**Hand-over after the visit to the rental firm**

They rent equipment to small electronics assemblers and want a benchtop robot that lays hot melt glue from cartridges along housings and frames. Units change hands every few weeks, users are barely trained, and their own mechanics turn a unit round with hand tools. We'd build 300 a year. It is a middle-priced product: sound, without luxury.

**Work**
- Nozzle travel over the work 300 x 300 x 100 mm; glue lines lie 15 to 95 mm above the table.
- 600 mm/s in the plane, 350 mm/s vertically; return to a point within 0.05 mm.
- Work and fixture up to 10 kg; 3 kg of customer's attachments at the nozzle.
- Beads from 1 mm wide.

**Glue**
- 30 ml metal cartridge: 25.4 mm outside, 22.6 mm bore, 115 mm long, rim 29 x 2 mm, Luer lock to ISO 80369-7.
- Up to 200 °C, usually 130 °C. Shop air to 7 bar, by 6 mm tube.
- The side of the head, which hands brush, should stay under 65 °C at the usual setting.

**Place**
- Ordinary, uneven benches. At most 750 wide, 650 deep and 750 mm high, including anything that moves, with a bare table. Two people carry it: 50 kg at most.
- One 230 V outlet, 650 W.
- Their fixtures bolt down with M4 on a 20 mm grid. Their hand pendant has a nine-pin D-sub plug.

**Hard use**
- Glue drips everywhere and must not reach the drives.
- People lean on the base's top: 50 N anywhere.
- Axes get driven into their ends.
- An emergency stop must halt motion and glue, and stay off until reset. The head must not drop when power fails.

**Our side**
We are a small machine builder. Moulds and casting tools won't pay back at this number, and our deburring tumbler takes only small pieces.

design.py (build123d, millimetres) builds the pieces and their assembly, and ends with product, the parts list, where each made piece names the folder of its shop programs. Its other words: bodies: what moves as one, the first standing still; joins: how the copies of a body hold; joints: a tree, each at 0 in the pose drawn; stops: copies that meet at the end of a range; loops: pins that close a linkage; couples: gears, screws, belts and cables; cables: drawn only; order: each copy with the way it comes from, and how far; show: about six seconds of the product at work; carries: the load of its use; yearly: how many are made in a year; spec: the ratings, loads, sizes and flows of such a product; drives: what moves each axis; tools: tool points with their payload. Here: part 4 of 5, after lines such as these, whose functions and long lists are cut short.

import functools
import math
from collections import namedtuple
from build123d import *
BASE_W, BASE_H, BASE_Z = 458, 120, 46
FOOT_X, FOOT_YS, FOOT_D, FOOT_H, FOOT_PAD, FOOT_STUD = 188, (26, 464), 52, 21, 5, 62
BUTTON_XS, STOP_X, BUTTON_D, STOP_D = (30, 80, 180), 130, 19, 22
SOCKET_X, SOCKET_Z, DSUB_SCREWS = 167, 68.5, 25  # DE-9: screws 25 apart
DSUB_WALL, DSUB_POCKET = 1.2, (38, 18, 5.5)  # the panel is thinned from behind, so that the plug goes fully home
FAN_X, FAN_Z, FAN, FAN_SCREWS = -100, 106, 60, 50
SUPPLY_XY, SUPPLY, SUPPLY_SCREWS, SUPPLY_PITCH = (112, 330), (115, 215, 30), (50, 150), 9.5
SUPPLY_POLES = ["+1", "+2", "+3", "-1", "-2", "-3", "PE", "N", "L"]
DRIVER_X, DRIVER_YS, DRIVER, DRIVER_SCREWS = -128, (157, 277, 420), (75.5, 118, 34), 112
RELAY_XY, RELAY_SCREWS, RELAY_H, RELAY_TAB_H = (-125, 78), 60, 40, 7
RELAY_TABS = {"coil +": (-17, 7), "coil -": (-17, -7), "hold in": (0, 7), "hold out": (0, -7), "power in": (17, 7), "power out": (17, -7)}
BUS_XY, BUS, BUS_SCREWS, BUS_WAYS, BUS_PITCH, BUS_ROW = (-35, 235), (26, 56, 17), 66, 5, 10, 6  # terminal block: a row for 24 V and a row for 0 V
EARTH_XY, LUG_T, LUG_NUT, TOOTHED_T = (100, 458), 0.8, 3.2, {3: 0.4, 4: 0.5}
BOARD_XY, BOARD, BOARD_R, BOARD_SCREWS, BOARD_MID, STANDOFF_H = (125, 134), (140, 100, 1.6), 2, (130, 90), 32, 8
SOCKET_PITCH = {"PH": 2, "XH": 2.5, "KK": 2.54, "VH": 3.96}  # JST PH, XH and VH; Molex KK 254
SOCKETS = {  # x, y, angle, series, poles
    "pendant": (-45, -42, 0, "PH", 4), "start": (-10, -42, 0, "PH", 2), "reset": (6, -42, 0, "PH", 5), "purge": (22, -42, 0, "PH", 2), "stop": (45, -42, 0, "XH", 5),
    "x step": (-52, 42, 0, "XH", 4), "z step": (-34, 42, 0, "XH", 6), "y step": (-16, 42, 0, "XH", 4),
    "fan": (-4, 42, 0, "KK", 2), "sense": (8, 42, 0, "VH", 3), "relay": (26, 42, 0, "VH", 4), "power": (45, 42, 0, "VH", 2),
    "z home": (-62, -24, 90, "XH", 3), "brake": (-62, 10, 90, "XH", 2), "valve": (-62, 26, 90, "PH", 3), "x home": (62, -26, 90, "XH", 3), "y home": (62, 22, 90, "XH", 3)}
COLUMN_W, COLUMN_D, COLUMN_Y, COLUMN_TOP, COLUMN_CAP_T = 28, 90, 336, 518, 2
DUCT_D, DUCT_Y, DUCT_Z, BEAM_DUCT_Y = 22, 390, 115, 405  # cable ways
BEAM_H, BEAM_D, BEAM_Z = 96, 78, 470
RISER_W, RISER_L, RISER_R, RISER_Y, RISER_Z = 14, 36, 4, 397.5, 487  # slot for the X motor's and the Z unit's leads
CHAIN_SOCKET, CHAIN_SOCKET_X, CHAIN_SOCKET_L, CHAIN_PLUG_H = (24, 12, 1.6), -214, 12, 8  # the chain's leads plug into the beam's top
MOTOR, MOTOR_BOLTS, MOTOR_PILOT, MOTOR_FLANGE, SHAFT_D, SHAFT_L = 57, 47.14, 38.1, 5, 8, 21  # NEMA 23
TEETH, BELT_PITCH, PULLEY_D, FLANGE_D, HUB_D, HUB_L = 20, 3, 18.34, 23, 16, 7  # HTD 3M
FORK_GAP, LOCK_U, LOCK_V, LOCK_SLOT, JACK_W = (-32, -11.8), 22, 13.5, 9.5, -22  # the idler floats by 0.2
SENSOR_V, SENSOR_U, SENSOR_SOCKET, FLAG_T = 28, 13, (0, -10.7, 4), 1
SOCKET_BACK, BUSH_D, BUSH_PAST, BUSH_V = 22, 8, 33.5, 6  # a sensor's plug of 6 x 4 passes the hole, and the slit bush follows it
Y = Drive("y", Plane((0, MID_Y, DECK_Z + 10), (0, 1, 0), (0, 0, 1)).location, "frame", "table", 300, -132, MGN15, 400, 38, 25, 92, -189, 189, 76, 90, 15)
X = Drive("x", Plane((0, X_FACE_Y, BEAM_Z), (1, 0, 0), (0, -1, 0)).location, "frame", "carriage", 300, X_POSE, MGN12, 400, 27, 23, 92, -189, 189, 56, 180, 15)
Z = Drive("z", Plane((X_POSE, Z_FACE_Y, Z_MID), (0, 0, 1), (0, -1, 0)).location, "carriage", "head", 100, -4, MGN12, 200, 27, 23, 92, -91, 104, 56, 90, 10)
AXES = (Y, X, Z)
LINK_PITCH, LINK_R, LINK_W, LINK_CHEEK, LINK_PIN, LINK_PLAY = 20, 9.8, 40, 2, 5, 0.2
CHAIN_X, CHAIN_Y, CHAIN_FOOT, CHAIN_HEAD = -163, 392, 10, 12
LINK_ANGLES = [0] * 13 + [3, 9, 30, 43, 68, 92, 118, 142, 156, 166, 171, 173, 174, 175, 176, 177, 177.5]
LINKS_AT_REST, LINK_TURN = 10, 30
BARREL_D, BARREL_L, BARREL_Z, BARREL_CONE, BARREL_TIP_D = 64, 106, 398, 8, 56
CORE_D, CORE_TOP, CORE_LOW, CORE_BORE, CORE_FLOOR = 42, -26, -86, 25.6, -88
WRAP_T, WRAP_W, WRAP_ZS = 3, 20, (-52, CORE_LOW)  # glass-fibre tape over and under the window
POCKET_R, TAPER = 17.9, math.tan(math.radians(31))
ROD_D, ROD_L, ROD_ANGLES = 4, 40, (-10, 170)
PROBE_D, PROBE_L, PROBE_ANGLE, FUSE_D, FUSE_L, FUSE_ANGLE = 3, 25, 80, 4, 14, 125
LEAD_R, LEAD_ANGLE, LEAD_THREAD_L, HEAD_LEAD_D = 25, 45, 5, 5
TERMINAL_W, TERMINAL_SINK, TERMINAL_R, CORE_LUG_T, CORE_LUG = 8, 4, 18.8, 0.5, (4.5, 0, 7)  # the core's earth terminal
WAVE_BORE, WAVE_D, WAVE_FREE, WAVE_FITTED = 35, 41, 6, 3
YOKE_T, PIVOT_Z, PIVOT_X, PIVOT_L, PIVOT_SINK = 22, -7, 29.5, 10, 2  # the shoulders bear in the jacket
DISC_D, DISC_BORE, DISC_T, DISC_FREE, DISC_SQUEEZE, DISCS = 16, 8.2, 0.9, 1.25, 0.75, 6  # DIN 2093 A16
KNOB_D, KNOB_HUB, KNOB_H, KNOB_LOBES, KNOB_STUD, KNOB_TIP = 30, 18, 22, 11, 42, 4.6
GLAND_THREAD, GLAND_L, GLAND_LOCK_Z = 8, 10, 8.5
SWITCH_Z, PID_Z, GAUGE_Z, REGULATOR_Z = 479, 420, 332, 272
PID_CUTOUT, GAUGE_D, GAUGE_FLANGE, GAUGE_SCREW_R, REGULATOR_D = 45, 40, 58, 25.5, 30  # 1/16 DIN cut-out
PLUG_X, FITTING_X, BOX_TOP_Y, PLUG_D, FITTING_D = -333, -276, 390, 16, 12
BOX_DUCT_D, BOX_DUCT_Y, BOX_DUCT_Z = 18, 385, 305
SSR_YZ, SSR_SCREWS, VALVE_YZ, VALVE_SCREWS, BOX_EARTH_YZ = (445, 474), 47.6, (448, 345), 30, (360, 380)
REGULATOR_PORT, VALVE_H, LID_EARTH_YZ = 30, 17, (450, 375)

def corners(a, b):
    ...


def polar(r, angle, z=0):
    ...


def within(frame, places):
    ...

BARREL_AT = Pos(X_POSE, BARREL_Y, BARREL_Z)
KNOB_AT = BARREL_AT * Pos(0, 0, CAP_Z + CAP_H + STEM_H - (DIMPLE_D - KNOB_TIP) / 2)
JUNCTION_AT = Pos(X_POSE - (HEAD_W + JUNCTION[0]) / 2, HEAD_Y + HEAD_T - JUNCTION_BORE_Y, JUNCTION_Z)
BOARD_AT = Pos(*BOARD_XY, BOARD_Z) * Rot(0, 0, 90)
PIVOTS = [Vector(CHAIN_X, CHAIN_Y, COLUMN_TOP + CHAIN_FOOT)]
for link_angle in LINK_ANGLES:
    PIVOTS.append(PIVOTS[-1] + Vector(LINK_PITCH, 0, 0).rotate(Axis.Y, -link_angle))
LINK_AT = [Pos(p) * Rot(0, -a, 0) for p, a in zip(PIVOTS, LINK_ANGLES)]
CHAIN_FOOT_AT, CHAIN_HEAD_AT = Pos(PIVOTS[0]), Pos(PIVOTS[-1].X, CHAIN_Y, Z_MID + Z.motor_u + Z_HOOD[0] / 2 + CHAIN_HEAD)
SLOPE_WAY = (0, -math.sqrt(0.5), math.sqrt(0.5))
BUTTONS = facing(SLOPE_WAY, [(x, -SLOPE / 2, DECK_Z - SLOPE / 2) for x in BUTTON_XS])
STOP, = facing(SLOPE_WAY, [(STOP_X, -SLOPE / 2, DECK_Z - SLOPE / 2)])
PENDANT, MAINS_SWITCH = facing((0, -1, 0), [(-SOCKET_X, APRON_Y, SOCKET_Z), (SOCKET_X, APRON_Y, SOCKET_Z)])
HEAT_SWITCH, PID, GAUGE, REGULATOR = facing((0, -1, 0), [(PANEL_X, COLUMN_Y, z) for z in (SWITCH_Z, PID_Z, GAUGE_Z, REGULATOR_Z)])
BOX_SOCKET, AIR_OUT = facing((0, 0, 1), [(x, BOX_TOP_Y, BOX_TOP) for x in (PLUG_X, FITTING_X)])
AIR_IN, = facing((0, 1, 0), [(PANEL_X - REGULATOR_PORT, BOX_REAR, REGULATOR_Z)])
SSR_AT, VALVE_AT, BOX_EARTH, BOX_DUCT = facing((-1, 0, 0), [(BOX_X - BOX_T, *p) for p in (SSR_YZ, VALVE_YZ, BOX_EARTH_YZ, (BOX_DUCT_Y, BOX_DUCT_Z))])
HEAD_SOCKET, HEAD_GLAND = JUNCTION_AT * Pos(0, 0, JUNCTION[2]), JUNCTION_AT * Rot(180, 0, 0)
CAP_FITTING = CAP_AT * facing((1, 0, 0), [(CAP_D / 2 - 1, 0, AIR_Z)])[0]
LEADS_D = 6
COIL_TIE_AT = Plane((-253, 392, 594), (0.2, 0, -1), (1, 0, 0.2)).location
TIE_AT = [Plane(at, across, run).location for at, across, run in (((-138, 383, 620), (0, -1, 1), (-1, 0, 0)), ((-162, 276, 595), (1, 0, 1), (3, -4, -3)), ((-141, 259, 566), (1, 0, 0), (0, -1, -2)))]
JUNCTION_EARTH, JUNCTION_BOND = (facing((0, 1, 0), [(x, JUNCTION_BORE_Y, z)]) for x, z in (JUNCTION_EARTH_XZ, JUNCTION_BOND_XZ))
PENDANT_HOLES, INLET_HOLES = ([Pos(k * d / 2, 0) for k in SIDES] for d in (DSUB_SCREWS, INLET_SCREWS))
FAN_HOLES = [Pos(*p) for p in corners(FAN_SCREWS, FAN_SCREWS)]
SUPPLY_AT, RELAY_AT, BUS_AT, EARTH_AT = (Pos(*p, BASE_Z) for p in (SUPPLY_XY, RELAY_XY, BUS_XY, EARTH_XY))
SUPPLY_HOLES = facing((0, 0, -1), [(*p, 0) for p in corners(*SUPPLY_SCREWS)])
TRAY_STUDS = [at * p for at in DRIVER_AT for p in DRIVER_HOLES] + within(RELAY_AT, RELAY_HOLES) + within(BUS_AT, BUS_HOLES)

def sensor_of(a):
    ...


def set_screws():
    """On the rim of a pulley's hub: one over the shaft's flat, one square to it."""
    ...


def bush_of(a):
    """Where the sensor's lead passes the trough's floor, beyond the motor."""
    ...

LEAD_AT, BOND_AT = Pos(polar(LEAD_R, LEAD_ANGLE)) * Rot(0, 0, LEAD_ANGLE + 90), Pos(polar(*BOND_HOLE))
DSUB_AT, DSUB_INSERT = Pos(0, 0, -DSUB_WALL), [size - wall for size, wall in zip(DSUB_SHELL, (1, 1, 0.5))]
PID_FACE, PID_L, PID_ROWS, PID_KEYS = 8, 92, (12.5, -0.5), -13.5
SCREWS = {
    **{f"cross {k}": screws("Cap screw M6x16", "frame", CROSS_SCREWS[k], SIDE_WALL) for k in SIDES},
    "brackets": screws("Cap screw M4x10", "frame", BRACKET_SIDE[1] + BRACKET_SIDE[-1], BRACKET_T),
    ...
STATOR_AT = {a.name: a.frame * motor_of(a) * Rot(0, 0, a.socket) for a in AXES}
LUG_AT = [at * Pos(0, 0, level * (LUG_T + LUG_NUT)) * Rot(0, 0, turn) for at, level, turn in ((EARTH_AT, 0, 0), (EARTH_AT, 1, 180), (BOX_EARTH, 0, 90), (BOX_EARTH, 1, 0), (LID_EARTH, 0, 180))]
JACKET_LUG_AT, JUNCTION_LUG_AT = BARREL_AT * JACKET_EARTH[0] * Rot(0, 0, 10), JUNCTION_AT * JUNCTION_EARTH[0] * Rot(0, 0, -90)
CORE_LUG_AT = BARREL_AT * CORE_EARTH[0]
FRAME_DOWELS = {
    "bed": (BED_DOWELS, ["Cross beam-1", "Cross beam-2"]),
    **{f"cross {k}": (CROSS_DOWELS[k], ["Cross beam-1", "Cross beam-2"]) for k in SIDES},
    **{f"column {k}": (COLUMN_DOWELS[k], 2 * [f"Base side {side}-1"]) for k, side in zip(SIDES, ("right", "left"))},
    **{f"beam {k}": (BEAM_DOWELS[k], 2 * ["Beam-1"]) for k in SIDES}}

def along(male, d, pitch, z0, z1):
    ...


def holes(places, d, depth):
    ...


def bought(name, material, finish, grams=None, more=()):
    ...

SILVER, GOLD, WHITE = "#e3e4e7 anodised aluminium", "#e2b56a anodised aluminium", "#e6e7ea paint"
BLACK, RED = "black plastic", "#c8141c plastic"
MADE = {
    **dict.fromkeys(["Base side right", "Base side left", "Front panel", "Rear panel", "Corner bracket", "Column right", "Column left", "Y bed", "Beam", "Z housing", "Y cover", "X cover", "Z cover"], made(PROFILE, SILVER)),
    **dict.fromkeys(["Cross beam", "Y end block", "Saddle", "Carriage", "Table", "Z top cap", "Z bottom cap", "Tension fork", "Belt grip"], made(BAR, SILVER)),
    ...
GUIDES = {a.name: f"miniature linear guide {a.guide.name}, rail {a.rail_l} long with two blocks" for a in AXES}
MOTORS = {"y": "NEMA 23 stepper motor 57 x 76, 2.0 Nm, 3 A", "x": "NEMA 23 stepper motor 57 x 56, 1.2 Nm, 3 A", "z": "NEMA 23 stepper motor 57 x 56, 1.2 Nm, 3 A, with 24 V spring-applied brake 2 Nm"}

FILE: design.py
FOOT, BUTTON, E_STOP = "levelling foot 52 with M10 stud and rubber pad", "metal push button 19 mm, 2 NO, 24 V 1 A, with plug", "emergency stop button 22 mm, 2 NC, 24 V 5 A, with collar"
SWITCH, DSUB, CHAIN = "rocker switch KCD4, two-pole, 250 V 16 A", "D-sub socket DE-9", "drag chain 15 x 30, pitch 20, with end brackets"
CONTROLLER, MANOMETER, REDUCER = "temperature controller 48 x 48, 230 V, type K input, 12 V output", "panel pressure gauge 40, 0 to 1 MPa", "self-relieving pressure regulator G1/8, 0.05 to 0.7 MPa, with push-in elbows"
BULKHEAD, FITTING, CHAIN_PLUG = "bulkhead push-in fitting for 6 mm tube", "push-in fitting M5 for 6 mm tube, FKM seal, to 150 C", "keyed panel connector, 10 poles, 5 A, snap-in"
# The live half of each round connector is female: the socket on the side box, and the plug at the head
BOX_END, HEAD_END = (f"round connector 16, 4 poles and a leading earth on the shell, 250 V 5 A, {halves}" for halves in ("female socket with male plug", "male socket with female plug"))
KNOB, SYRINGE, STOP_COLLAR = "star knob 30 with M6 stud", "hot melt cartridge 30 ml with Luer lock and piston", "rubber stop 24 x 18, moulded on a steel bush for M6"
BOUGHT = {
    **{f"{a.name.upper()} rail": bought(GUIDES[a.name], "steel", "steel") for a in AXES},
    **{f"{a.name.upper()} block": bought(GUIDES[a.name], "steel", "steel", 55, holes([Pos(*c) for c in corners(*a.guide.holes)], 3, 4)) for a in AXES},
    **{f"{a.name.upper()} stator": bought(MOTORS[a.name], "steel", "black paint", 800 if a is Y else 520) for a in AXES},
    **{f"{a.name.upper()} rotor": bought(MOTORS[a.name], "steel", "steel", 300 if a is Y else 200) for a in AXES},
    "Z brake": bought(MOTORS["z"], "steel", "zinc steel", 350),
    "Pulley": bought("timing pulley HTD 3M, 20 teeth, 15 wide, bore 8", "aluminium", "aluminium", None, holes(set_screws(), 4, 4)),
    "Z pulley": bought("timing pulley HTD 3M, 20 teeth, 10 wide, bore 8", "aluminium", "aluminium", None, holes(set_screws(), 4, 4)),
    "Idler": bought("idler pulley HTD 3M, 20 teeth, 15 wide, bored 13", "aluminium", "aluminium"),
    "Z idler": bought("idler pulley HTD 3M, 20 teeth, 10 wide, bored 13", "aluminium", "aluminium"),
    "Belt": bought("toothed belt HTD 3M, 15 wide, steel cord, cut to 816", "rubber", "black rubber"),
    "Z belt": bought("toothed belt HTD 3M, 10 wide, steel cord, cut to 450", "rubber", "black rubber"),
    "Inner ring": {"bought": "BEARING 695"}, "Outer ring": {"bought": "BEARING 695"},
    "Shim": bought("shim ring 5 x 7.5 x 1", "steel", "steel"),
    "Idler pin": {"bought": "ISO2338 5x26"}, "Dowel 6x14": {"bought": "ISO2338 6x14"}, "Dowel 4x12": {"bought": "ISO2338 4x12"}, "Dowel 4x20": {"bought": "ISO2338 4x20"},
    "Home sensor": bought("slotted optical sensor, 24 V, NPN, with a keyed socket", "plastic", BLACK),
    "Buffer": bought(STOP_COLLAR, "rubber", "black rubber"), "Buffer bush": bought(STOP_COLLAR, "steel", "zinc steel"),
    **dict.fromkeys(["Chain foot", "Chain head", "Chain link"], bought(CHAIN, "PA6", "#17171a plastic")),
    **dict.fromkeys(["Chain socket", "Chain plug"], bought(CHAIN_PLUG, "PA6", BLACK)),
    "Foot": bought(FOOT, "steel", "zinc steel", 150, along(True, 10, 1.5, FOOT_H, FOOT_STUD)), "Foot pad": bought(FOOT, "rubber", "black rubber"),
    "Foot nut": {"bought": "ISO4032 M10"}, "Lock nut": {"bought": "ISO4035 M10"},
    "Button": bought(BUTTON, "stainless steel", "chrome", 18, along(True, BUTTON_D, 1, 0, -22)), "Button cap": bought(BUTTON, "stainless steel", "blackened steel"),

    "Button nut": bought("panel nut M19 x 1", "brass", "chrome", None, along(False, BUTTON_D, 1, 0, 3)),
    "Stop button": bought(E_STOP, "plastic", BLACK, None, along(True, STOP_D, 1, 0, -14)), "Stop collar": bought(E_STOP, "plastic", "#f07820 plastic"), "Stop knob": bought(E_STOP, "plastic", RED),
    "Stop nut": bought("ring nut M22 x 1", "plastic", BLACK, None, along(False, STOP_D, 1, 0, 5)), "Stop contacts": bought(E_STOP, "plastic", "dark grey plastic"),
    "Mains switch": bought(SWITCH, "PA6", BLACK), "Heater switch": bought(SWITCH, "PA6", BLACK), "Rocker": bought(SWITCH, "PC", RED),
    "Pendant socket": bought(DSUB, "steel", "chrome", 8, holes(within(DSUB_AT, PENDANT_HOLES), 3, 4)), "Pendant insert": bought(DSUB, "plastic", "#1c6fc0 plastic"),
    "Jack post": bought("D-sub jack post M3", "brass", "chrome", None, along(True, 3, 0.5, 0, -6)),
    "Mains inlet": bought("mains inlet IEC C14 with 4 A fuse and filter, 250 V", "plastic", BLACK, 70),
    "Fan": bought("fan 60 x 15, 24 V 2 W", "plastic", BLACK, 35, holes(FAN_HOLES, 4, 15)),
    "Power supply": bought("enclosed power supply 230 V to 24 V 350 W", "aluminium", "aluminium", 760, holes(SUPPLY_HOLES, 4, 5)),
    "Stepper driver": bought("microstep driver DM542T, 20 to 50 V, 4.2 A, with alarm output", "aluminium", "black paint", 280),
    "Stop relay": bought("power relay, two poles 25 A, 100 A inrush, 24 V coil with diode", "plastic", "dark grey plastic", 90),
    "Terminal block": bought("terminal block, two linked rows of five, 25 A", "plastic", BLACK, 45),
    "Standoff": {"bought": "STANDOFF M3x8"}, "Earth stud": {"bought": "STUD M4x12"}, "Earth nut": {"bought": "ISO4032 M4"}, "Clinch nut": {"bought": "CLINCH M3"},
    "Floor stud": {"bought": "STUD M3x8"}, "Floor nut": {"bought": "ISO4032 M3"},
    "Earth lug": bought("crimp ring terminal M4", "copper", "tin"), "Core lug": bought("angled crimp ring terminal M3, nickel-plated, to 340 C", "steel", "steel"),
    **{f"Toothed washer M{d}": bought(f"toothed lock washer DIN 6798 A, M{d}", "stainless steel", "stainless steel") for d in TOOTHED_T},
    "Stop screw nut": {"bought": "ISO4032 M4"},
    "Disc spring": bought(f"disc spring DIN 2093 A16, {DISC_D} x {DISC_BORE} x {DISC_T}, free height {DISC_FREE}", "spring steel", "blackened steel"),
    "Wave spring": bought(f"crest-to-crest wave spring {WAVE_BORE} x {WAVE_D}, free length {WAVE_FREE}, 110 N at {WAVE_FITTED}", "stainless spring steel 301", "stainless steel", 5),
    "Core wrap": bought(f"glass-fibre felt tape {WRAP_W} x {WRAP_T}, to 500 C, wound on and tied with glass yarn", "glass-fibre felt", "white felt", 3),
    "Heating rod": bought("cartridge heater 4 x 40, 230 V 100 W, with PTFE leads", "stainless steel", "stainless steel"),
    "Thermocouple": bought("thermocouple type K, 3 x 25", "stainless steel", "stainless steel"),
    "Thermal fuse": bought("thermal fuse 240 C, 250 V 10 A, in an insulating ceramic case", "ceramic", "white ceramic"),
    "Outlet seal": {"bought": "ORING 4.5x1.5", "material": "rubber FKM"},
    "O-ring": {"bought": "ORING 18x2.5", "material": "rubber FKM"},
    "Cartridge": bought(SYRINGE, "aluminium", GOLD), "Piston": bought(SYRINGE, "PTFE", "white plastic"),
    "Cap fitting": bought(FITTING, "brass", "brass", None, along(True, 5, 0.8, 0, -4)), "Cap fitting ring": bought(FITTING, "PPSU", "#1740c8 plastic"),
    "Pivot screw": bought("shoulder screw 6 x 10, M5 x 5, class 12.9", "alloy steel 42CrMo4", "chrome", None, along(True, 5, 0.8, 0, -5)),
    "Hand screw": bought(KNOB, "steel", "steel", None, along(True, 6, 1, 0, KNOB_STUD)), "Star knob": bought(KNOB, "bakelite", BLACK),
    "Gland": bought("brass cable gland M8 x 1, long thread, for 3 to 5 mm", "brass", "chrome", None, along(True, GLAND_THREAD, 1, 0, -GLAND_L)),
    "Barrel gland": bought("nylon cable gland M8 x 1, for 3 to 5 mm, to 120 C", "PA6", BLACK, None, along(True, GLAND_THREAD, 1, 0, -LEAD_THREAD_L)),
    "Round socket": bought(HEAD_END, "zinc", "chrome", 10, along(True, PLUG_D, 1, 0, -10)), "Round plug": bought(HEAD_END, "zinc", "chrome", 14),
    "Box socket": bought(BOX_END, "zinc", "chrome", 10, along(True, PLUG_D, 1, 0, -10)), "Box plug": bought(BOX_END, "zinc", "chrome", 14),
    "Socket nut": bought("panel nut M16 x 1", "brass", "chrome", None, along(False, PLUG_D, 1, 0, 3)),
    **dict.fromkeys(["Cable tie", "Coil tie"], bought("cable tie 2.5 x 100, cut off", "PA6", BLACK)),
    "Grommet": bought("rubber grommet 18 x 11", "rubber", "black rubber"), "Cable bush": bought("slit rubber grommet 8 x 3.5 for a wall of 6", "rubber", "black rubber"),
    "Side edging": bought("rubber edging strip for a wall of 4, cut to length", "rubber", "black rubber"),
    **dict.fromkeys(["Column edging", "Riser edging"], bought("rubber edging strip for a wall of 6, cut to length", "rubber", "black rubber")),
    "Temperature controller": bought(CONTROLLER, "PC-ABS V0", "#23272b plastic", 140), "Controller display": bought(CONTROLLER, "PC", "#9b9da2 plastic"),
    "Controller keys": bought(CONTROLLER, "PC", "#8d8078 plastic"), "Controller clip": bought(CONTROLLER, "PC", BLACK),
    "Gauge": bought(MANOMETER, "steel", "chrome", 70), "Gauge dial": bought(MANOMETER, "aluminium", "#dfe6f2 paint"), "Gauge needle": bought(MANOMETER, "aluminium", "black paint"), "Gauge glass": bought(MANOMETER, "acrylic", "clear"),
    "Regulator": bought(REDUCER, "aluminium", "aluminium", 200, along(True, REGULATOR_D, 1.5, 0, 10)), "Regulator knob": bought(REDUCER, "plastic", BLACK),
    "Regulator nut": bought("panel nut M30 x 1.5", "plastic", RED, None, along(False, REGULATOR_D, 1.5, 0, 7)),
    "Heater relay": bought("solid-state relay 250 V 10 A, input 3 to 32 V", "plastic", BLACK, 110),
    "Air valve": bought("3/2 solenoid valve G1/8, 24 V 3 W, vents when off", "aluminium", "aluminium", 120),
    "Bulkhead fitting": bought(BULKHEAD, "brass", "brass", None, along(True, FITTING_D, 1, 0, -20)), "Bulkhead ring": bought(BULKHEAD, "acetal (POM)", "#1740c8 plastic"),
    "Bulkhead nut": bought("panel nut M12 x 1", "brass", "brass", None, along(False, FITTING_D, 1, 0, 3))}
STANDARDS = {"Cap": "ISO4762", "Button": "ISO7380", "Flat": "ISO10642", "Hex": "ISO4017", "Set": "ISO4026"}
PIECES = {
    **{name: {"folder": name.lower().replace(" ", "_"), **piece} for name, piece in MADE.items()}, **BOUGHT,
    **{name: {"bought": f"{STANDARDS[name.split()[0]]} {name.split()[-1]}", "finish": "stainless steel"} for name, _, _ in SCREWS.values()}}


# ================================================================ Bodies and joints
def copies(piece, first=1, count=1):
    return [f"{piece}-{first + i}" for i in range(count)]


def ones(*pieces):
    return [f"{piece}-1" for piece in pieces]


def screw_copies(group):
    piece, _, places = SCREWS[group]
    before = list(SCREWS)[:list(SCREWS).index(group)]
    return copies(piece, 1 + sum(len(SCREWS[g][2]) for g in before if SCREWS[g][0] == piece), len(places))


def dowel_copies(joint):
    return copies("Dowel 6x14", 1 + 2 * list(FRAME_DOWELS).index(joint), 2)


def part(a, piece):
    """The copy of a piece that belongs to an axis."""
    if f"{a.name.upper()} {piece.lower()}" in PIECES:
        return f"{a.name.upper()} {piece.lower()}-1"
    return f"{piece}-{AXES.index(a) + 1}"


def pair(a, piece):
    return copies(piece, 2 * AXES.index(a) + 1, 2)


def slider(a):
    return {"y": "Saddle-1", "x": "Carriage-1", "z": "Carriage-2"}[a.name]


def riding(a):
    return [slider(a), *copies(f"{a.name.upper()} block", 1, 4), *(part(a, p) for p in ("Belt grip", "Grip plate", "Home flag")), *pair(a, "Dowel 4x12")]


def link_body(n):
    return f"link {n}" if n > LINKS_AT_REST else "frame"


def point(frame, *at):
    return [round(v, 3) for v in (frame * Pos(*at)).position]


def way(frame, *direction):
    return [round(v, 4) + 0 for v in (frame * Pos(*direction)).position - frame.position]


# The ten links that never leave the beam are listed with the frame, and the ties of the hanging leads with the body at their end of the loop
# Buttons, rockers, regulator knob, fan and the cartridge's piston move inside their bought units, and are listed with the body that carries them
LINKS = range(LINKS_AT_REST + 1, len(LINK_ANGLES) + 1)
BODIES = {
    "frame": [],
    "table": [*riding(Y), "Table-1"],
    "carriage": [*riding(X), *ones("Z housing", "Z top cap", "Z bottom cap", "Z cover", "Z motor cover", "Z brake", "Chain head"), *copies("Z rail", 1, 2), *pair(Z, "Buffer"), *pair(Z, "Buffer bush"), *pair(Z, "Inner ring"), *pair(Z, "Shim"), *pair(Z, "Idler spacer"), *copies("Clinch nut", 12, 2), "Cable tie-1",
                 *(part(Z, p) for p in ("Stator", "Belt", "Tension fork", "Idler pin", "Home sensor", "Cable bush"))],
    "head": [*riding(Z), *copies("Cable tie", 2, 2), *copies("Earth lug", 6, 2), *copies("Toothed washer M3", 1, 3),
             *(copy for piece in ("Heating rod", "Pivot screw", "Core wrap", "Dowel 4x20", "Toothed washer M4") for copy in copies(piece, 1, 2)),
             *ones("Head plate", "Heat break", "Jacket", "End cap", "Heater core", "Top ring", "Bottom ring", "Wave spring", "Core lug", "Thermocouple", "Thermal fuse", "Nozzle", "Luer adapter", "Outlet seal",
                   "Lifter", "Lifter handle", "Guard", "Cartridge", "Piston", "Pressure cap", "Cap washer", "O-ring", "Cap fitting", "Cap fitting ring", "Stop screw nut", "Junction block", "Gland", "Barrel gland", "Round socket", "Round plug")],
    "yoke": [*ones("Yoke", "Yoke nut"), *copies("Disc spring", 1, DISCS)],
    "hand screw": ones("Hand screw", "Star knob"),
    **{f"{a.name} rotor": [part(a, "Rotor"), part(a, "Pulley")] for a in AXES},
    **{f"{a.name} idler": [part(a, "Idler"), *pair(a, "Outer ring")] for a in AXES},
    **{link_body(n): [f"Chain link-{n}"] for n in LINKS}}
for screw_group, (_, screw_body, _) in SCREWS.items():
    if screw_body != "frame":
        BODIES[screw_body] += screw_copies(screw_group)


def link_bend(n):
    return LINK_ANGLES[n - 1] - LINK_ANGLES[n - 2]


JOINTS = [
    *[{"name": a.name, "type": "slide", "on": a.on, "moves": a.moves, "at": point(a.frame, a.pose, a.rail_v, -8), "axis": way(a.frame, 1, 0, 0), "range": [-a.travel / 2 - a.pose, a.travel / 2 - a.pose]} for a in AXES],
    *[{"name": f"{a.name} {wheel}", "type": "hinge", "on": a.on, "moves": f"{a.name} {wheel}", "at": point(a.frame, u, 0, JACK_W), "axis": way(a.frame, 0, 0, 1)} for a in AXES for wheel, u in (("rotor", a.motor_u), ("idler", a.idler_u))],
    {"name": "yoke", "type": "hinge", "on": "head", "moves": "yoke", "at": point(BARREL_AT, 0, 0, PIVOT_Z), "axis": [1, 0, 0], "range": [0, 90], "after": {"hand screw": 2160}, "holds_by": ones("Hand screw", "Pressure cap")},
    {"name": "hand screw", "type": "screw", "on": "yoke", "moves": "hand screw", "at": point(KNOB_AT, 0, 0, 20), "axis": [0, 0, 1], "pitch": 1, "range": [0, 12600], "comes_out": True},
    *[{"name": f"chain {n}", "type": "hinge", "on": link_body(n - 1), "moves": link_body(n), "at": point(Pos(PIVOTS[n - 1]), 0, 0, 0), "axis": [0, -1, 0], "limp": True, "range": [-link_bend(n), LINK_TURN - link_bend(n)]} for n in LINKS]]
DEGREES_A_MM = 360 / (TEETH * BELT_PITCH)
COUPLES = [couple for a in AXES for couple in (
    {"follows": f"{a.name} rotor", "drive": a.name, "ratio": -DEGREES_A_MM, "between": [part(a, "Pulley"), part(a, "Belt grip")], "belt": part(a, "Belt")},
    {"follows": f"{a.name} idler", "drive": f"{a.name} rotor", "between": [part(a, "Idler"), part(a, "Pulley")], "belt": part(a, "Belt")})]
JOINS = [
    *[[pin, host, "press"] for joint, (_, hosts) in FRAME_DOWELS.items() for pin, host in zip(dowel_copies(joint), hosts)],
    *[[pin, "Jacket-1", "press"] for pin in copies("Dowel 4x20", 1, 2)],
    *[[pin, slider(a), "press"] for a in AXES for pin in pair(a, "Dowel 4x12")],
    *[[part(a, "Idler pin"), part(a, "Tension fork"), "press"] for a in AXES],
    *[[outer, part(a, "Idler"), "press"] for a in AXES for outer in pair(a, "Outer ring")],
    *[[insert, "Floor-1", "press"] for insert in (*copies("Standoff", 1, 6), *copies("Floor stud", 1, len(TRAY_STUDS)), "Earth stud-1")],
    *[[insert, "Side box-1", "press"] for insert in (*copies("Clinch nut", 1, 11), "Earth stud-2")],
    *[[insert, "Z motor cover-1", "press"] for insert in copies("Clinch nut", 12, 2)],
    ["Earth stud-3", "Box lid-1", "press"],
    *[[wrap, "Heater core-1", "linked"] for wrap in copies("Core wrap", 1, 2)],  # tape, wound tight on the core as on a spool
    ["Gauge needle-1", "Gauge-1", "press"],
    ["Mains switch-1", "Front panel-1", "snap"], ["Heater switch-1", "Side box-1", "snap"], ["Chain socket-1", "Beam-1", "snap"]]


# ================================================================ Order of assembly
def put(names, direction=None, travel=60, **more):
    return {"put": [names] if isinstance(names, str) else list(names), **({"from": list(direction), "travel": travel} if direction else {}), **more}


def group(name, *steps):
    return {"group": name, "steps": list(steps)}


def driven(*groups):
    """Steps that drive the screws of these groups, one for each way that they come from."""
    steps = []
    for name in groups:
        piece, _, places = SCREWS[name]
        ways = [way(p, 0, 0, 1) for p in places]
        for direction in sorted({tuple(w) for w in ways}):
            steps.append(put([c for c, w in zip(screw_copies(name), ways) if tuple(w) == direction], direction, int(piece.split("x")[-1]) + 35))
    return steps


def from_inside(name):
    """The screws of a panel come down through the open deck."""
    return [put(copy, path=[way(at, 0, 0, 20), [-0.1 * at.position.X, 0, 0], [0, 0, 50]]) for copy, at in zip(screw_copies(name), SCREWS[name][2])]


def lugs(numbers, direction, travel=60):
    return [put(f"Earth {piece}-{n}", direction, travel) for n in numbers for piece in ("lug", "nut")]


def washered(name, *washers):
    """Each screw of the group brings its toothed washer."""
    return [step for copy, washer, at in zip(screw_copies(name), washers, SCREWS[name][2])
            for step in (group(copy, put(copy), put(washer, way(at, 0, 0, -1), 30)), put(f"@{copy}", way(at, 0, 0, 1)))]


def drive_steps(a):
    """Rails, motor, idler, belt and carriage, into the bare profile as it lies on the bench. The fork's lock screws stay slack until the jack screw has tensioned the belt."""
    n, up, down, ahead = a.name, way(a.frame, 0, 0, 1), way(a.frame, 0, 0, -1), way(a.frame, 1, 0, 0)
    bearings, spacers = list(zip(pair(a, "Inner ring"), pair(a, "Outer ring"))), pair(a, "Idler spacer")
    last = [put(spacers[1], up, 20), put(bearings[1], up, 10)]
    return [
        put(f"Cable bush-{AXES.index(a) + 1}", up, 50),
        put(copies(f"{n.upper()} rail", 1, 2), up, 40), *driven(f"{n} rails"),
        put(copies(f"{n.upper()} block", 1, 4), ahead, 450),
        put(part(a, "Home sensor"), up, 30), *driven(f"{n} sensor"),
        group(f"{n} motor", put([part(a, "Stator"), part(a, "Rotor"), *ones("Z brake") * (a is Z)]), put(part(a, "Pulley"), up, 30), *driven(f"{n} pulley")),
        put(f"@{n} motor", down, 80), *driven(f"{n} motor"),
        group(f"{n} tensioner", put(part(a, "Tension fork")),
              group(f"{n} idler", put(part(a, "Idler")), put(bearings[0], down, 10), put(spacers[0], up, 20), *(last[::-1] if a is Z else last)),
              put(f"@{n} idler", ahead, 30), put(pair(a, "Shim"), ahead, 30), put(part(a, "Idler pin"), up, 30)),
        put(f"@{n} tensioner", up, 50), *driven(f"{n} lock"), *[put(buffer, up, 40) for buffer in zip(pair(a, "Buffer"), pair(a, "Buffer bush"))], *driven(f"{n} buffers"),
        put(part(a, "Belt"), in_place="wound"),  # its ends are lifted out of the trough, clamped in the grip, and laid in with it
        group(f"{n} belt clamp", put(part(a, "Belt grip")), put(part(a, "Grip plate"), way(a.frame, 0, 1, 0), 10), *driven(f"{n} grip plate")),
        put(f"@{n} belt clamp", up, 40),
        group(f"{n} carriage", put(slider(a)), put(part(a, "Home flag"), down, 20), *driven(f"{n} flag"), put(pair(a, "Dowel 4x12"), up, 15)),
        put(f"@{n} carriage", up, 30), *driven(f"{n} blocks", f"{n} grip")]


ABOVE, BELOW, LEFT, RIGHT, FRONT, BACK = (0, 0, 1), (0, 0, -1), (-1, 0, 0), (1, 0, 0), (0, -1, 0), (0, 1, 0)
UNDER_SLOPE = [-v for v in SLOPE_WAY]
Z_SLIDE = riding(Z) + [copy for name in ("z blocks", "z grip", "z grip plate", "z flag") for copy in screw_copies(name)]
ORDER = [
    *[group(f"cross beam {i + 1}", put(f"Cross beam-{i + 1}"), *[put(dowel_copies(joint)[i], side, 20) for joint, side in (("bed", ABOVE), ("cross 1", RIGHT), ("cross -1", LEFT))]) for i in (0, 1)],
    put("Base side right-1"), put("@cross beam 1", LEFT), put("@cross beam 2", LEFT), *driven("cross 1"), put("Base side left-1", LEFT), *driven("cross -1"),
    group("y axis", put("Y bed-1"), *drive_steps(Y), put(copies("Y end block", 1, 2), ABOVE), *driven("y ends", "y jack")),
    put("@y axis", ABOVE, 130), *driven("bed"),
    put("Side edging-1", LEFT, 30), put("Side edging-2", RIGHT, 30),
    put(["Corner bracket-1", "Corner bracket-2"], FRONT), put(["Corner bracket-3", "Corner bracket-4"], BACK), *driven("brackets"),
    group("front panel", put("Front panel-1"),
          *[put([f"Button-{i}", f"Button cap-{i}"], SLOPE_WAY) for i in (1, 2, 3)], put(copies("Button nut", 1, 3), UNDER_SLOPE),
          put(ones("Stop button", "Stop collar", "Stop knob"), SLOPE_WAY), put("Stop nut-1", UNDER_SLOPE), put("Stop contacts-1", UNDER_SLOPE),
          put(ones("Mains switch", "Rocker"), FRONT), put(ones("Pendant socket", "Pendant insert"), BACK), put(copies("Jack post", 1, 2), FRONT)),
    put("@front panel", FRONT), *from_inside("front panel"),
    group("rear panel", put("Rear panel-1"), put("Mains inlet-1", BACK, 70), put("Fan-1", FRONT), *driven("inlet", "fan")),
    put("@rear panel", BACK), *from_inside("rear panel"),
    put(ones("Front cap", "Rear cap"), RIGHT), put(["Front cap-2", "Rear cap-2"], LEFT), *driven("panel caps"),
    group("floor", put("Floor-1"), put([*copies("Standoff", 1, 6), *copies("Floor stud", 1, len(TRAY_STUDS)), "Earth stud-1"], BELOW), *lugs((1, 2), ABOVE),
          put([*ones("Power supply", "Stop relay", "Terminal block", "Control board"), *copies("Stepper driver", 1, 3)], ABOVE), put(copies("Floor nut", 1, len(TRAY_STUDS)), ABOVE), *driven("supply", "board")),
    put("@floor", BELOW, 70), *driven("floor"),
    *[step for i in range(1, 5) for step in (group(f"foot {i}", put([f"Foot-{i}", f"Foot pad-{i}"]), put(f"Foot nut-{i}", ABOVE), put(f"Lock nut-{i}", ABOVE)), put(f"@foot {i}", BELOW))],
    put("Y cover-1", ABOVE), put(copies("Y end plate", 1, 2), ABOVE), *driven("y end plates", "y cover"),
    group("right column", put("Column right-1"), put(copies("Column edging", 1, 2), LEFT, 30)),
    put(dowel_copies("column 1"), RIGHT), put("@right column", RIGHT), *driven("column 1"),
    group("x axis", put("Beam-1"), put(dowel_copies("beam 1"), RIGHT, 20), put(dowel_copies("beam -1"), LEFT, 20), *drive_steps(X)),
    put("@x axis", LEFT), *driven("beam 1"),
    group("left column", put("Column left-1"), put(["Column edging-3", "Riser edging-1"], RIGHT, 30)),
    put(dowel_copies("column -1"), LEFT), put("@left column", LEFT), *driven("column -1", "beam -1", "x jack"), put(ones("Chain socket", "Chain plug"), ABOVE, 30),
    put(["Column cap-1", "Column cap-3"], ABOVE), put(["Column cap-2", "Column cap-4"], BELOW, 30), *driven("column caps"),
    put("X cover-1", FRONT), put("X motor cover-1", BACK), *driven("x cover", "x hood"),
    group("z axis", put("Z housing-1"), *drive_steps(Z), put("Z top cap-1", ABOVE), put("Z bottom cap-1", BELOW), *driven("z caps", "z jack")),
    put("@z axis", FRONT, 120), put(screw_copies("z housing")[1::2], FRONT, 50),
    put(screw_copies("z housing")[::2], FRONT, 50, aside=dict.fromkeys(Z_SLIDE, [0, 0, -30])),  # the slide is run down to uncover the upper two
    group("z hood", put("Z motor cover-1"), put(copies("Clinch nut", 12, 2), path=[[0, 0, -10], [0, -100, 0]])),
    put("Z cover-1", FRONT), put("@z hood", BACK, 110), *driven("z cover", "z hood"),
    group("head",
          group("core", put("Heater core-1"), put([*copies("Heating rod", 1, 2), *ones("Thermocouple", "Thermal fuse")], ABOVE, 90), put("Core lug-1", ABOVE), *washered("core earth", "Toothed washer M3-1"),
                put(copies("Core wrap", 1, 2), in_place="wound"), put("Top ring-1", ABOVE), put("Wave spring-1", ABOVE), put("Bottom ring-1", BELOW)),
          put("Jacket-1"), put(copies("Dowel 4x20", 1, 2), BACK, 20), put("@core", BELOW, 120), put("End cap-1", BELOW), put("Nozzle-1", BELOW),
          put("Barrel gland-1", ABOVE, 30), put("Earth lug-6", ABOVE), *washered("jacket earth", "Toothed washer M4-1"),
          put("Heat break-1", BACK), put("Head plate-1", BACK), *driven("barrel top", "barrel low"),
          put("Guard-1", path=[[0, -2, 0], [0, 0, -130]]), *driven("guard"),
          group("yoke stop", put(screw_copies("yoke stop")), put("Stop screw nut-1", BACK, 20)), put("@yoke stop", FRONT),
          group("junction", put("Junction block-1"), put(ones("Round socket", "Round plug"), ABOVE), put("Gland-1", BELOW), *driven("gland lock"), put("Earth lug-7", BACK), *washered("junction earth", "Toothed washer M4-2")),
          put("@junction", LEFT), *washered("junction", *copies("Toothed washer M3", 2, 2))),
    put("@head", FRONT), *driven("head plate"),
    group("cartridge", put(ones("Cartridge", "Piston")), put("Luer adapter-1", BELOW, 20), put("Outlet seal-1", BELOW, 20)),
    group("lifter", put("Lifter-1"), put("Lifter handle-1", ABOVE), *driven("lifter handle")),
    put("@lifter", ABOVE), put("@cartridge", ABOVE, 140),
    group("cap", put("Pressure cap-1"), put("Cap washer-1", BELOW), put("O-ring-1", BELOW), put(ones("Cap fitting", "Cap fitting ring"), way(CAP_FITTING, 0, 0, 1))),
    group("yoke", put("Yoke-1"), *[put(disc, BELOW, 90) for disc in copies("Disc spring", 1, DISCS)[::-1]], put("Yoke nut-1", BELOW, 90), *driven("nut key")),
    put("@cap", ABOVE), put("@yoke", FRONT, 100), put("Pivot screw-1", RIGHT), put("Pivot screw-2", LEFT), put(ones("Hand screw", "Star knob"), ABOVE),
    group("box shell", put("Side box-1"), *[put(copies("Clinch nut", first, 2), path=[[10, 0, 0], [0, 0, z], [-40, 0, 0]]) for first, z in ((1, -20), (3, 20))],
          put(copies("Clinch nut", 5, 3), path=[[0, 10, 0], [-90, 0, 0]]), put([*copies("Clinch nut", 8, 4), "Earth stud-2"], RIGHT), put("Grommet-1", LEFT, 110)),
    put("@box shell", LEFT), *driven("box"), *lugs((3, 4), LEFT, 120),
    put("Air valve-1", LEFT, 120), *driven("valve"),
    put(ones("Regulator", "Regulator knob"), path=[[0, 40, 0], [-110, 0, 0]]), put("Regulator nut-1", FRONT),
    put(ones("Gauge", "Gauge dial", "Gauge needle", "Gauge glass"), FRONT), *driven("gauge"),
    put([*ones("Temperature controller", "Controller keys"), *copies("Controller display", 1, 2)], FRONT, 110), put("Controller clip-1", path=[[0, 105, 0], [-90, 0, 0]]),
    put("Heater relay-1", LEFT, 120), *driven("ssr"),
    put(["Heater switch-1", "Rocker-2"], FRONT), put(ones("Box socket", "Box plug"), ABOVE), put("Socket nut-1", path=[[0, 0, -20], [-50, 0, 0]]),
    put(ones("Bulkhead fitting", "Bulkhead ring"), ABOVE), put("Bulkhead nut-1", path=[[0, 0, -25], [-100, 0, 0]]),
    put(["Bulkhead fitting-2", "Bulkhead ring-2"], BACK), put("Bulkhead nut-2", path=[[0, -25, 0], [-50, 0, 0]]),
    group("lid", put("Box lid-1"), put("Earth stud-3", LEFT), *lugs((5,), RIGHT)),
    put("@lid", LEFT), *driven("lid"),
    # The leads of bridge and side box are plugged in through the open decks
    *[put(f"Deck-{i}", path=[[0, 0, 4], [k * 15, 0, 0], [0, 0, 60]]) for i, k in ((1, 1), (2, -1))], *driven("decks"),
    put("Table-1", ABOVE, 30), *driven("table"),
    put("Chain foot-1", ABOVE), put("Chain head-1", ABOVE), *driven("chain foot", "chain head"),
    *[put(f"Chain link-{n + 1}", in_place="opened") for n in range(len(LINK_ANGLES))],  # it comes as one length, takes the leads and snaps into its brackets
    put([*copies("Cable tie", 1, 3), "Coil tie-1"], in_place="tied")]


# ================================================================ Cables and tubes
def laid(d, body, *corner_points):
    """Points along straight runs between the corners, which are rounded to 3.6 diameters where there is room."""
    points = [Vector(*p) for p in corner_points]
    runs = [b - a for a, b in zip(points, points[1:])]
    wants = [0, *(3.6 * d * math.tan(math.radians(a.get_angle(b)) / 2) for a, b in zip(runs, runs[1:])), 0]
    room = [min(1, run.length / (a + b + 0.5)) for run, a, b in zip(runs, wants, wants[1:])]
    reach = [want * min(room[max(i - 1, 0):i + 1]) for i, want in enumerate(wants)]
    through = []
    for start, run, before, after in zip(points, runs, reach, reach[1:]):
        ends = [start + run.normalized() * before, start + run - run.normalized() * after]
        through += [[body, [round(v, 2) for v in p], [round(v, 3) for v in run.normalized()]] for p in ends[:1 + ((ends[1] - ends[0]).length > 2)]]
    return through


def cable(d, colour, *legs):
    """Legs: (body, corners...) or points that are laid already."""
    return {"d": d, "finish": colour, "through": [p for leg in legs for p in (laid(d, *leg) if isinstance(leg, tuple) else leg)]}


def in_chain(y):
    return [[link_body(n + 1), point(at, LINK_PITCH / 2, y - CHAIN_Y, 0), way(at, 1, 0, 0)] for n, at in enumerate(LINK_AT) if n >= LINKS_AT_REST - 1 or n == 0]


def rising(at, level):
    """From a terminal straight up to that level."""
    return at, (*at[:2], level)


def from_board(name, level, pole=None):
    x, y, _, series, count = SOCKETS[name]
    return rising(point(BOARD_AT, x + (0 if pole is None else SOCKET_PITCH[series] * (pole - (count - 1) / 2)), y, BOARD[2]), level)


def to_driver(a, terminal, level):
    x, y = DRIVER_X + DRIVER[0] / 2 - 5, DRIVER_YS["xzy".index(a.name)] + {"step": -25, "-": 9, "+": 14, "motor": 30}[terminal]
    return (x, y, level), (x, y, BASE_Z + 20)


def from_supply(pole, level):
    return rising(point(SUPPLY_AT, (SUPPLY_POLES.index(pole) - len(SUPPLY_POLES) // 2) * SUPPLY_PITCH, 8 - SUPPLY[1] / 2, 18), level)


def from_relay(tab, level):
    return rising(point(RELAY_AT, *RELAY_TABS[tab], RELAY_H + RELAY_TAB_H), level)


def from_bus(row, place, level):
    return rising(point(BUS_AT, BUS_ROW if row == "-" else -BUS_ROW, (place - BUS_WAYS // 2) * BUS_PITCH, BUS[2] - 3), level)


def into_column(k, x, dy, dz):
    """Over the rear cross beam, and through the base side, off the middle of its duct by dy and dz; the upper leads turn up first."""
    y, z = DUCT_Y + dy, DUCT_Z + dz
    return (k * x, 290, 146), (k * x, y, 146), (k * (x + 60), y, z), (k * (246 if dz > 0 else 250), y, z)


def in_plug(y):
    return RISER_Y + 0.7 * (y - RISER_Y)


def to_chain_socket(y):
    return (-250, in_plug(y), 476), (CHAIN_SOCKET_X + 2, in_plug(y), 494), (CHAIN_SOCKET_X + 2, in_plug(y), COLUMN_TOP - CHAIN_SOCKET_L + 1)


def to_chain(y):
    """From the plug on the beam, in an arch to the chain's foot."""
    return (CHAIN_SOCKET_X - 8, in_plug(y), COLUMN_TOP + CHAIN_PLUG_H - 1), (-207, in_plug(y), 539), (-183, y, PIVOTS[0].Z), (-170, y, PIVOTS[0].Z)


def to_sensor(a):
    """Through the trough's floor to the home sensor's socket."""
    at, u, w = a.frame, a.motor_u + BUSH_PAST, SENSOR_SOCKET[2] - a.guide.height
    return point(at, u, BUSH_V, w), point(at * sensor_of(a), 0, BUSH_V - SENSOR_V, SENSOR_SOCKET[2]), point(at * sensor_of(a), *SENSOR_SOCKET)


def from_chain(x, y):
    return (-45, y, CHAIN_HEAD_AT.position.Z), (x, y, CHAIN_HEAD_AT.position.Z)


def round_core(start, end, level, r=21.5):
    """Through the room between the top ring and the jacket."""
    steps = max(1, round(abs(end - start) / 35))
    return [point(BARREL_AT, *polar(r, start + (end - start) * i / steps, level)) for i in range(steps + 1)]


def at_pocket(angle, level):
    """Down to a rod, the probe or the fuse, beside the top ring's foot."""
    return [point(BARREL_AT, *polar(POCKET_R + 0.7, angle, z)) for z in (level, CORE_TOP)]


def to_pocket(angle, level, lane):
    """From the end of the head lead's sleeve."""
    return "head", point(BARREL_AT, *polar(LEAD_R - 1, LEAD_ANGLE + lane, -LEAD_THREAD_L)), *round_core(LEAD_ANGLE + lane, angle, level)[:-1], *at_pocket(angle, level)


def coil(*turns):
    """The spare air tube, wound clockwise: (angle, radius, y)."""
    frames = [(Pos(COIL_X, y, COIL_Z) * Rot(0, -a, 0), r) for a, r, y in turns]
    return [["frame", point(at, r, 0, 0), way(at, 0, 0, -1)] for at, r in frames]


def tied(body, at, i, j=0):
    return [[body, point(at, i * LEADS_D / 2, j * LEADS_D / 2, 0), way(at, 0, 0, 1)]]


GREY, DARK, CLEAR, EARTH, TUBE = "#8e8c9c plastic", "black rubber", "clear", "#7fae2a plastic", "#2f6fd0 plastic"
LIVE, NEUTRAL, HOT_EARTH, SIGNAL, BLUE = "#7a4a22 PTFE", "#2a58c8 PTFE", "#7fae2a PTFE", "white PTFE", "#2a58c8 plastic"
HEATER_LANE, AIR_LANE, MOTOR_LANE, HOME_LANE, BRAKE_LANE = 380.5, 387, 393.2, 397.8, 401.4
COIL_X, COIL_Z = -245, 563
LEAD_XY = point(BARREL_AT, *polar(LEAD_R, LEAD_ANGLE))[:2]
PLUG_XY = point(HEAD_SOCKET, 0, 0, 0)[:2]
# Rails and their loads:
# 230 V, 2.8 A at most: fused inlet > mains rocker > power supply; from its terminals through the left column > two-pole heater rocker > temperature controller.
#   Heater, 0.9 A: live from the rocker > solid-state relay > round connectors and grey cable > thermal fuse > two 100 W rods;
#   neutral from the rods, by the same cable, to the rocker's second pole. The thermocouple, on an isolated input, and the head's earth share that cable.
#   Earth, 0.75 mm2 at least: inlet > floor stud > supply and side box stud; from there > lid, and > the connectors' leading pins and shells > junction block, and > heater core > jacket.
#   Each lug lies on a seat that is masked from the coat. Toothed washers bond the head plate to the junction block, and screws in bare threads bond the profiles.
# 24 V, 14.6 A from the supply: control board (0.3 A with fan and the three home sensors), and the stop relay's power pole.
# 24 V switched, 9 A at most: power pole > terminal block > three drivers (3 A a phase, four cores of 0.75 mm2 to each motor); their 0 V returns by the block's other row.
#   The board measures this rail at the block: it sees a welded pole, and its comparator sets the brake under 21.7 V, before the drivers fail at 20 V. The Z driver's alarm sets it too.
# 24 V held, 0.5 A: board's fuse > the stop button's first closed contact > the relay's holding pole > its own coil, brake (0.3 A) and valve (0.13 A).
#   Pressed, the stop drops the relay: that cuts the drivers, sets the brake and vents the glue. It stays off until the reset button bridges the holding pole.
# 5 V, 0.2 A from the board's converter: microcontroller, buttons, pendant; and, through the stop's second closed contact, the drivers' step and direction inputs,
#   so that the axes halt even if the power pole has welded.
# Air, 0.4 to 0.6 MPa, filtered by the shop: rear fitting > regulator (and gauge) > valve > top fitting > clear PFA tube > pressure cap.
CABLES = [
    # Mains and earth
    cable(6, DARK, ("frame", (140, 465, 106), (140, 445, 106), (186, 400, 86), (186, 70, 86), (172, 25, 74), (172, 3, 74))),
    cable(6, DARK, ("frame", (162, 3, 63), (162, 25, 63), (193, 70, 74), (193, 185, 74), *from_supply("L", 98)[::-1])),
    cable(2.5, EARTH, ("frame", (130, 465, 95), (130, 448, 95), point(LUG_AT[0], 35, 0, 2), point(LUG_AT[0], 15, 0, 2))),
    cable(2.5, EARTH, ("frame", point(LUG_AT[1], 15, 0, 2), point(LUG_AT[1], 28, 0, 2), point(LUG_AT[1], 28, 0, 34), *from_supply("PE", 84)[::-1])),
    cable(6, DARK, ("frame", *from_supply("N", 125), (-110, 240, 125), *into_column(-1, 110, -5.5, -3), (-240, 380, 220), (-240, 383, BOX_DUCT_Z), (-345, 383, BOX_DUCT_Z), (-345, 410, SWITCH_Z), (-312, 364, SWITCH_Z))),
    # 24 V
    cable(3.6, RED, ("frame", *from_supply("+2", 116), *from_relay("power in", 116)[::-1])),
    cable(3.6, RED, ("frame", *from_relay("power out", 108), *from_bus("+", 0, 108)[::-1])),
    cable(3.6, DARK, ("frame", *from_supply("-2", 100), *from_bus("-", 0, 100)[::-1])),
    *[cable(2.5, colour, ("frame", *from_bus(row, place, level), *[(-70, y, level) for y in past], *to_driver(a, row, level)))
      for row, colour, level in (("+", RED, 88), ("-", DARK, 92)) for a, place, past in ((X, 2, ()), (Z, 3, ()), (Y, 4, (320, 390)))],
    *[cable(1.8, colour, ("frame", *from_bus(row, 1, 76), *from_board("sense", 76, pole)[::-1])) for pole, row, colour in ((0, "+", RED), (2, "-", DARK))],
    *[cable(2.2, colour, ("frame", *from_supply(source, 84), *from_board("power", 84, pole)[::-1])) for pole, (source, colour) in enumerate((("+1", RED), ("-1", DARK)))],
    *[cable(1.8, GREY, ("frame", *from_board("relay", 122 + 2 * pole, pole), *from_relay(tab, 122 + 2 * pole)[::-1])) for pole, tab in enumerate(("hold in", "hold out", "coil +", "coil -"))],
    cable(3, DARK, ("frame", *from_board("fan", 70), (40, 160, 70), (40, 509, 70), (FAN_X + FAN / 2, 509, 85))),
    # Panel
    cable(4, GREY, ("frame", point(PENDANT, 0, 0, -DSUB_WALL - 8), (-SOCKET_X, 30, 70), (110, 30, 76), *from_board("pendant", 76)[::-1])),
    *[cable(3, GREY, ("frame", point(at, 0, 0, -38), point(at, 0, 0, -reach), *from_board(name, level)[::-1])) for at, name, reach, level in zip(BUTTONS, ("start", "reset", "purge"), (84, 84, 78), (80, 85, 92))],
    cable(5, GREY, ("frame", point(STOP, 0, 0, -48), point(STOP, 0, 0, -80), (130, 90, 89), *from_board("stop", 92)[::-1])),
    # Step and direction; the Z lead brings the alarm back
    cable(4, GREY, ("frame", *from_board("x step", 82), *to_driver(X, "step", 82))),
    cable(5, GREY, ("frame", *from_board("z step", 84), (-65, 180, 82), *to_driver(Z, "step", 82))),
    cable(4, GREY, ("frame", *from_board("y step", 88), (0, 200, 84), (0, 320, 83), *to_driver(Y, "step", 83))),
    # Y and X motors and home sensors
    cable(5, DARK, ("frame", *to_driver(Y, "motor", 113)[::-1], point(STATOR_AT["y"], 55, 0, -SOCKET_BACK), point(STATOR_AT["y"], MOTOR / 2 + 6, 0, -SOCKET_BACK))),
    cable(3, GREY, ("frame", *from_board("y home", 78), (46, 215, 78), (46, 467.5, 84), point(Y.frame * bush_of(Y), 0, 0, -57), *to_sensor(Y))),
    cable(5, DARK, ("frame", *to_driver(X, "motor", 135)[::-1], *into_column(-1, 84, 6.2, -2), (-250, 406, 200), (-244, 406, 380), (-244, RISER_Y, 477.5), (-190, RISER_Y, 477.5), point(STATOR_AT["x"], 120, 0, -SOCKET_BACK), point(STATOR_AT["x"], MOTOR / 2 + 6, 0, -SOCKET_BACK))),

    cable(3, GREY, ("frame", *from_board("x home", 105), *into_column(1, 110, 0, 0), (246, BEAM_DUCT_Y, BEAM_Z + BUSH_V), point(X.frame * bush_of(X), 0, 0, -22), *to_sensor(X))),
    # Z motor, home sensor and brake, from the base to the socket on the beam
    cable(5, DARK, ("frame", *to_driver(Z, "motor", 146)[::-1], *into_column(-1, 95, 1, -6.2)[1:], *to_chain_socket(MOTOR_LANE))),
    cable(3, DARK, ("frame", *from_board("z home", 100), (-75, 130, 100), *into_column(-1, 118, 1, 7), *to_chain_socket(HOME_LANE))),
    cable(3, DARK, ("frame", *from_board("brake", 96), (-60, 125, 96), *into_column(-1, 102, 6, 4.5), *to_chain_socket(BRAKE_LANE))),
    # The chain's own leads, with a plug at each end
    cable(5, DARK, ("frame", *to_chain(MOTOR_LANE)), in_chain(MOTOR_LANE), ("carriage", *from_chain(-103, MOTOR_LANE), (-101, MOTOR_LANE, 597), point(STATOR_AT["z"], MOTOR / 2 + 4, 0, -SOCKET_BACK - 6))),
    cable(3, DARK, ("frame", *to_chain(HOME_LANE)), in_chain(HOME_LANE),
          ("carriage", *from_chain(-106, HOME_LANE), (-106, HOME_LANE, 630.5), point(Z.frame * bush_of(Z), 0, 0, -30), *to_sensor(Z))),
    cable(3, DARK, ("frame", *to_chain(BRAKE_LANE)), in_chain(BRAKE_LANE), ("carriage", *from_chain(-96, BRAKE_LANE), (-94, BRAKE_LANE, 603))),
    # Side box: the rocker's upper pole is live, its lower one neutral
    cable(4, DARK, ("frame", *from_board("valve", 104), (-90, 125, 104), *into_column(-1, 125, -5.5, 4.5), (-246, 388.2, BOX_DUCT_Z), (-272, 388.2, BOX_DUCT_Z), (-272, 400, 318), point(VALVE_AT, -48, 11, 13.5))),
    cable(2.5, DARK, ("frame", (-302, 364, 482.5), (-298, 445, 482.5), (-298, 445, 435), (-298, COLUMN_Y + PID_L, 435))),
    cable(2.5, BLUE, ("frame", (-302, 364, 472), (-304, 441, 472), (-304, 441, 435), (-304, COLUMN_Y + PID_L, 435))),
    cable(3, DARK, ("frame", (-302, 364, 486), (-302, 432, 495), point(SSR_AT, -13, -21, 24.5))),
    cable(3, GREY, ("frame", (-312, COLUMN_Y + PID_L, 408), (-312, 458, 408), (-312, 458, 453), point(SSR_AT, 13, 21, 24.5))),
    cable(3, DARK, ("frame", point(SSR_AT, 13, -21, 24.5), (-305, 458, 495), (PLUG_X, 425, 492), (PLUG_X, BOX_TOP_Y, 492), point(BOX_SOCKET, 0, 0, -14))),
    cable(3, BLUE, ("frame", (-302, 364, 475.5), (-302, 388, 475.5), (PLUG_X + 3, BOX_TOP_Y + 3, 488), point(BOX_SOCKET, 3, 3, -14))),
    cable(2, TUBE, ("frame", (-322, COLUMN_Y + PID_L, 420), (-322, 446, 420), (-336, 446, 470), (-336, 393, 470), point(BOX_SOCKET, -3, 3, -14))),
    cable(2.5, EARTH, ("frame", point(LUG_AT[1], 9, 0, 4), point(LUG_AT[1], 9, 0, 38), (60, 392, 90), (-60, 378, 98), (-150, DUCT_Y, DUCT_Z + 0.5), (-251.5, DUCT_Y, DUCT_Z + 0.5), (-251.5, 386.3, 170), (-251.5, 386.3, BOX_DUCT_Z + 3.8), (-278, 386.3, BOX_DUCT_Z + 3.8),
                       point(LUG_AT[2], 34, 0, 2), point(LUG_AT[2], 15, 0, 2))),
    cable(2.5, EARTH, ("frame", point(LUG_AT[3], 11, 0, 4), point(LUG_AT[3], 11, 0, 24), (-305, 460, 372), point(LUG_AT[4], 40, 0, 12), point(LUG_AT[4], 28, 0, 2), point(LUG_AT[4], 15, 0, 2))),
    cable(2.5, EARTH, ("frame", point(LUG_AT[3], 15, 0, 2), point(LUG_AT[3], 30, 0, 2), (-275, 390, 455), (-330, 387, 460), point(BOX_SOCKET, 3, -3, -14))),
    cable(6, TUBE, ("frame", point(AIR_IN, 0, 0, -20), point(REGULATOR, -REGULATOR_PORT, 0, -58))),
    cable(4, TUBE, ("frame", point(REGULATOR, 0, 0, -58), point(REGULATOR, 0, 0, -76), point(GAUGE, 0, 0, -76), point(GAUGE, 0, 0, -36))),
    cable(6, TUBE, ("frame", point(REGULATOR, REGULATOR_PORT, 0, -58), (-268, VALVE_YZ[0], REGULATOR_Z), point(VALVE_AT, 0, 28, 9.5))),
    cable(6, TUBE, ("frame", point(VALVE_AT, 0, -28, 9.5), point(VALVE_AT, 0, -47, 9.5), (-274, BOX_TOP_Y, 450), point(AIR_OUT, 0, 0, -20))),
    # Heater cable and air tube, from the side box through the drag chain to the head; both dip under the Z motor cover where X ends
    cable(LEADS_D, GREY, ("frame", point(BOX_SOCKET, 0, 0, 22), point(BOX_SOCKET, 0, 0, 41), (-295, 383, 578)), tied("frame", COIL_TIE_AT, 1, -1),
          ("frame", (-222, 382, 573), (-181, HEATER_LANE, 528), (-163, HEATER_LANE, 528)), in_chain(HEATER_LANE)[1:],
          ("carriage", *from_chain(-84, HEATER_LANE), (-112, HEATER_LANE, 634)), tied("carriage", TIE_AT[0], 1), ("carriage", (-148, 381, 622), (-176, 381, 622), (-173, 335, 614)), tied("head", TIE_AT[1], 1),
          tied("head", TIE_AT[2], 1), [["head", point(HEAD_SOCKET, 0, 0, z), [0, 0, -1]] for z in (28, 22)]),
    cable(LEADS_D, CLEAR, [["frame", point(AIR_OUT, 0, 0, 6), [0, 0, 1]]], coil((175, 40, 390)), tied("frame", COIL_TIE_AT, -1, -1), coil((0, 32, 389), (-90, 35, 391), (180, 33, 395)),
          tied("frame", COIL_TIE_AT, 1, 1), coil((0, 32, 395), (-90, 32, 398), (180, 37, 401)), tied("frame", COIL_TIE_AT, -1, 1), coil((40, 42, 396)),
          ("frame", (-205, 389, 543), (-199, AIR_LANE, 528), (-163, AIR_LANE, 528)), in_chain(AIR_LANE)[1:],
          ("carriage", *from_chain(-80, AIR_LANE), (-110, AIR_LANE, 628)), tied("carriage", TIE_AT[0], -1), ("carriage", (-148, 385, 618), (-180, 385, 617), (-177, 335, 609)), tied("head", TIE_AT[1], -1),
          tied("head", TIE_AT[2], -1), [["head", [-145, 252, 495], [0, 0, -1]], ["head", [-131, 249, 446], [0.6, -0.1, -0.8]]], [["head", point(CAP_FITTING, 0, 0, z), way(CAP_FITTING, 0, 0, -1)] for z in (18, 8)]),
    # Head: the sleeved lead is clamped by a gland at each end, and passes 7 clear behind cap, cartridge and lifter
    cable(HEAD_LEAD_D, "black silicone", ("head", point(HEAD_SOCKET, 0, 0, -14), (*PLUG_XY, 466), (-106, 251, 447), (LEAD_XY[0] - 3, 249, 447), (*LEAD_XY, BARREL_Z + 20), (*LEAD_XY, BARREL_Z - LEAD_THREAD_L))),
    # Its cores are nickel-plated, in PTFE for 260 C: 0.5 mm2 live through the thermal fuse to both rods, and neutral straight to them; the thermocouple's pair has a sheath of its own
    cable(1.5, LIVE, to_pocket(FUSE_ANGLE - 3, -13, 2)),
    *[cable(1.5, LIVE, ("head", *at_pocket(FUSE_ANGLE + 3, -20)[::-1], *round_core(FUSE_ANGLE + 3, angle - 3, -20, 19.6)[1:-1], *at_pocket(angle - 3, -20))) for angle in ROD_ANGLES],
    *[cable(1.5, NEUTRAL, to_pocket(angle + 3, -14.6, -2)) for angle in ROD_ANGLES],
    cable(1.5, SIGNAL, to_pocket(PROBE_ANGLE, -11.4, 0)),
    # Earth, 0.75 mm2: from the socket to the junction block's lug; down the sleeve to the core's lug, and from there through a hole of its own to the jacket's
    cable(1.8, HOT_EARTH, ("head", point(HEAD_SOCKET, 3, 0, -14), *[point(JUNCTION_AT * JUNCTION_BOND[0], 0, 0, z) for z in (-16, 12)], point(JUNCTION_LUG_AT, 12, 0, 12), point(JUNCTION_LUG_AT, 12, 0, 4))),
    cable(1.8, HOT_EARTH, ("head", point(BARREL_AT, *polar(LEAD_R - 1, LEAD_ANGLE, -LEAD_THREAD_L)), point(CORE_LUG_AT, *CORE_LUG))),
    cable(1.8, HOT_EARTH, ("head", point(CORE_LUG_AT, *CORE_LUG), point(CORE_LUG_AT, CORE_LUG[0], 0, 12), *[point(BARREL_AT * BOND_AT, 0, 0, z) for z in (-15, 8)], point(JACKET_LUG_AT, 19, 0, 5), point(JACKET_LUG_AT, 15, 0, 2)))]


def link_angle_at(n, x):
    """The bend of the chain rolls on by half of the carriage's move."""
    u = min(max(n - 1 - x / (2 * LINK_PITCH), 0), len(LINK_ANGLES) - 1)
    i = min(int(u), len(LINK_ANGLES) - 2)
    return LINK_ANGLES[i] + (LINK_ANGLES[i + 1] - LINK_ANGLES[i]) * (u - i)


def x_moves(stops, speed, **others):
    return [{"move": {"x": x, **others, **{f"chain {n}": round(link_angle_at(n, x) - link_angle_at(n - 1, x) - link_bend(n), 2) for n in LINKS if n not in (21, 27)}},
             "seconds": abs(x - before) / speed, "steady": True} for before, x in zip(stops, stops[1:])]


BEAD = [-17, 0, 40, 80, 120, 143]
SHOW = [*x_moves([0, -17], 25, y=50, z=20), {"move": {"z": -44}, "seconds": 0.6},
        *x_moves(BEAD, 140), {"move": {"y": 160}, "seconds": 0.8}, *x_moves(BEAD[::-1], 140), {"move": {"y": 50}, "seconds": 0.8},
        {"move": {"z": 20}, "seconds": 0.5}, *x_moves([-17, 0], 30, y=0, z=0)]
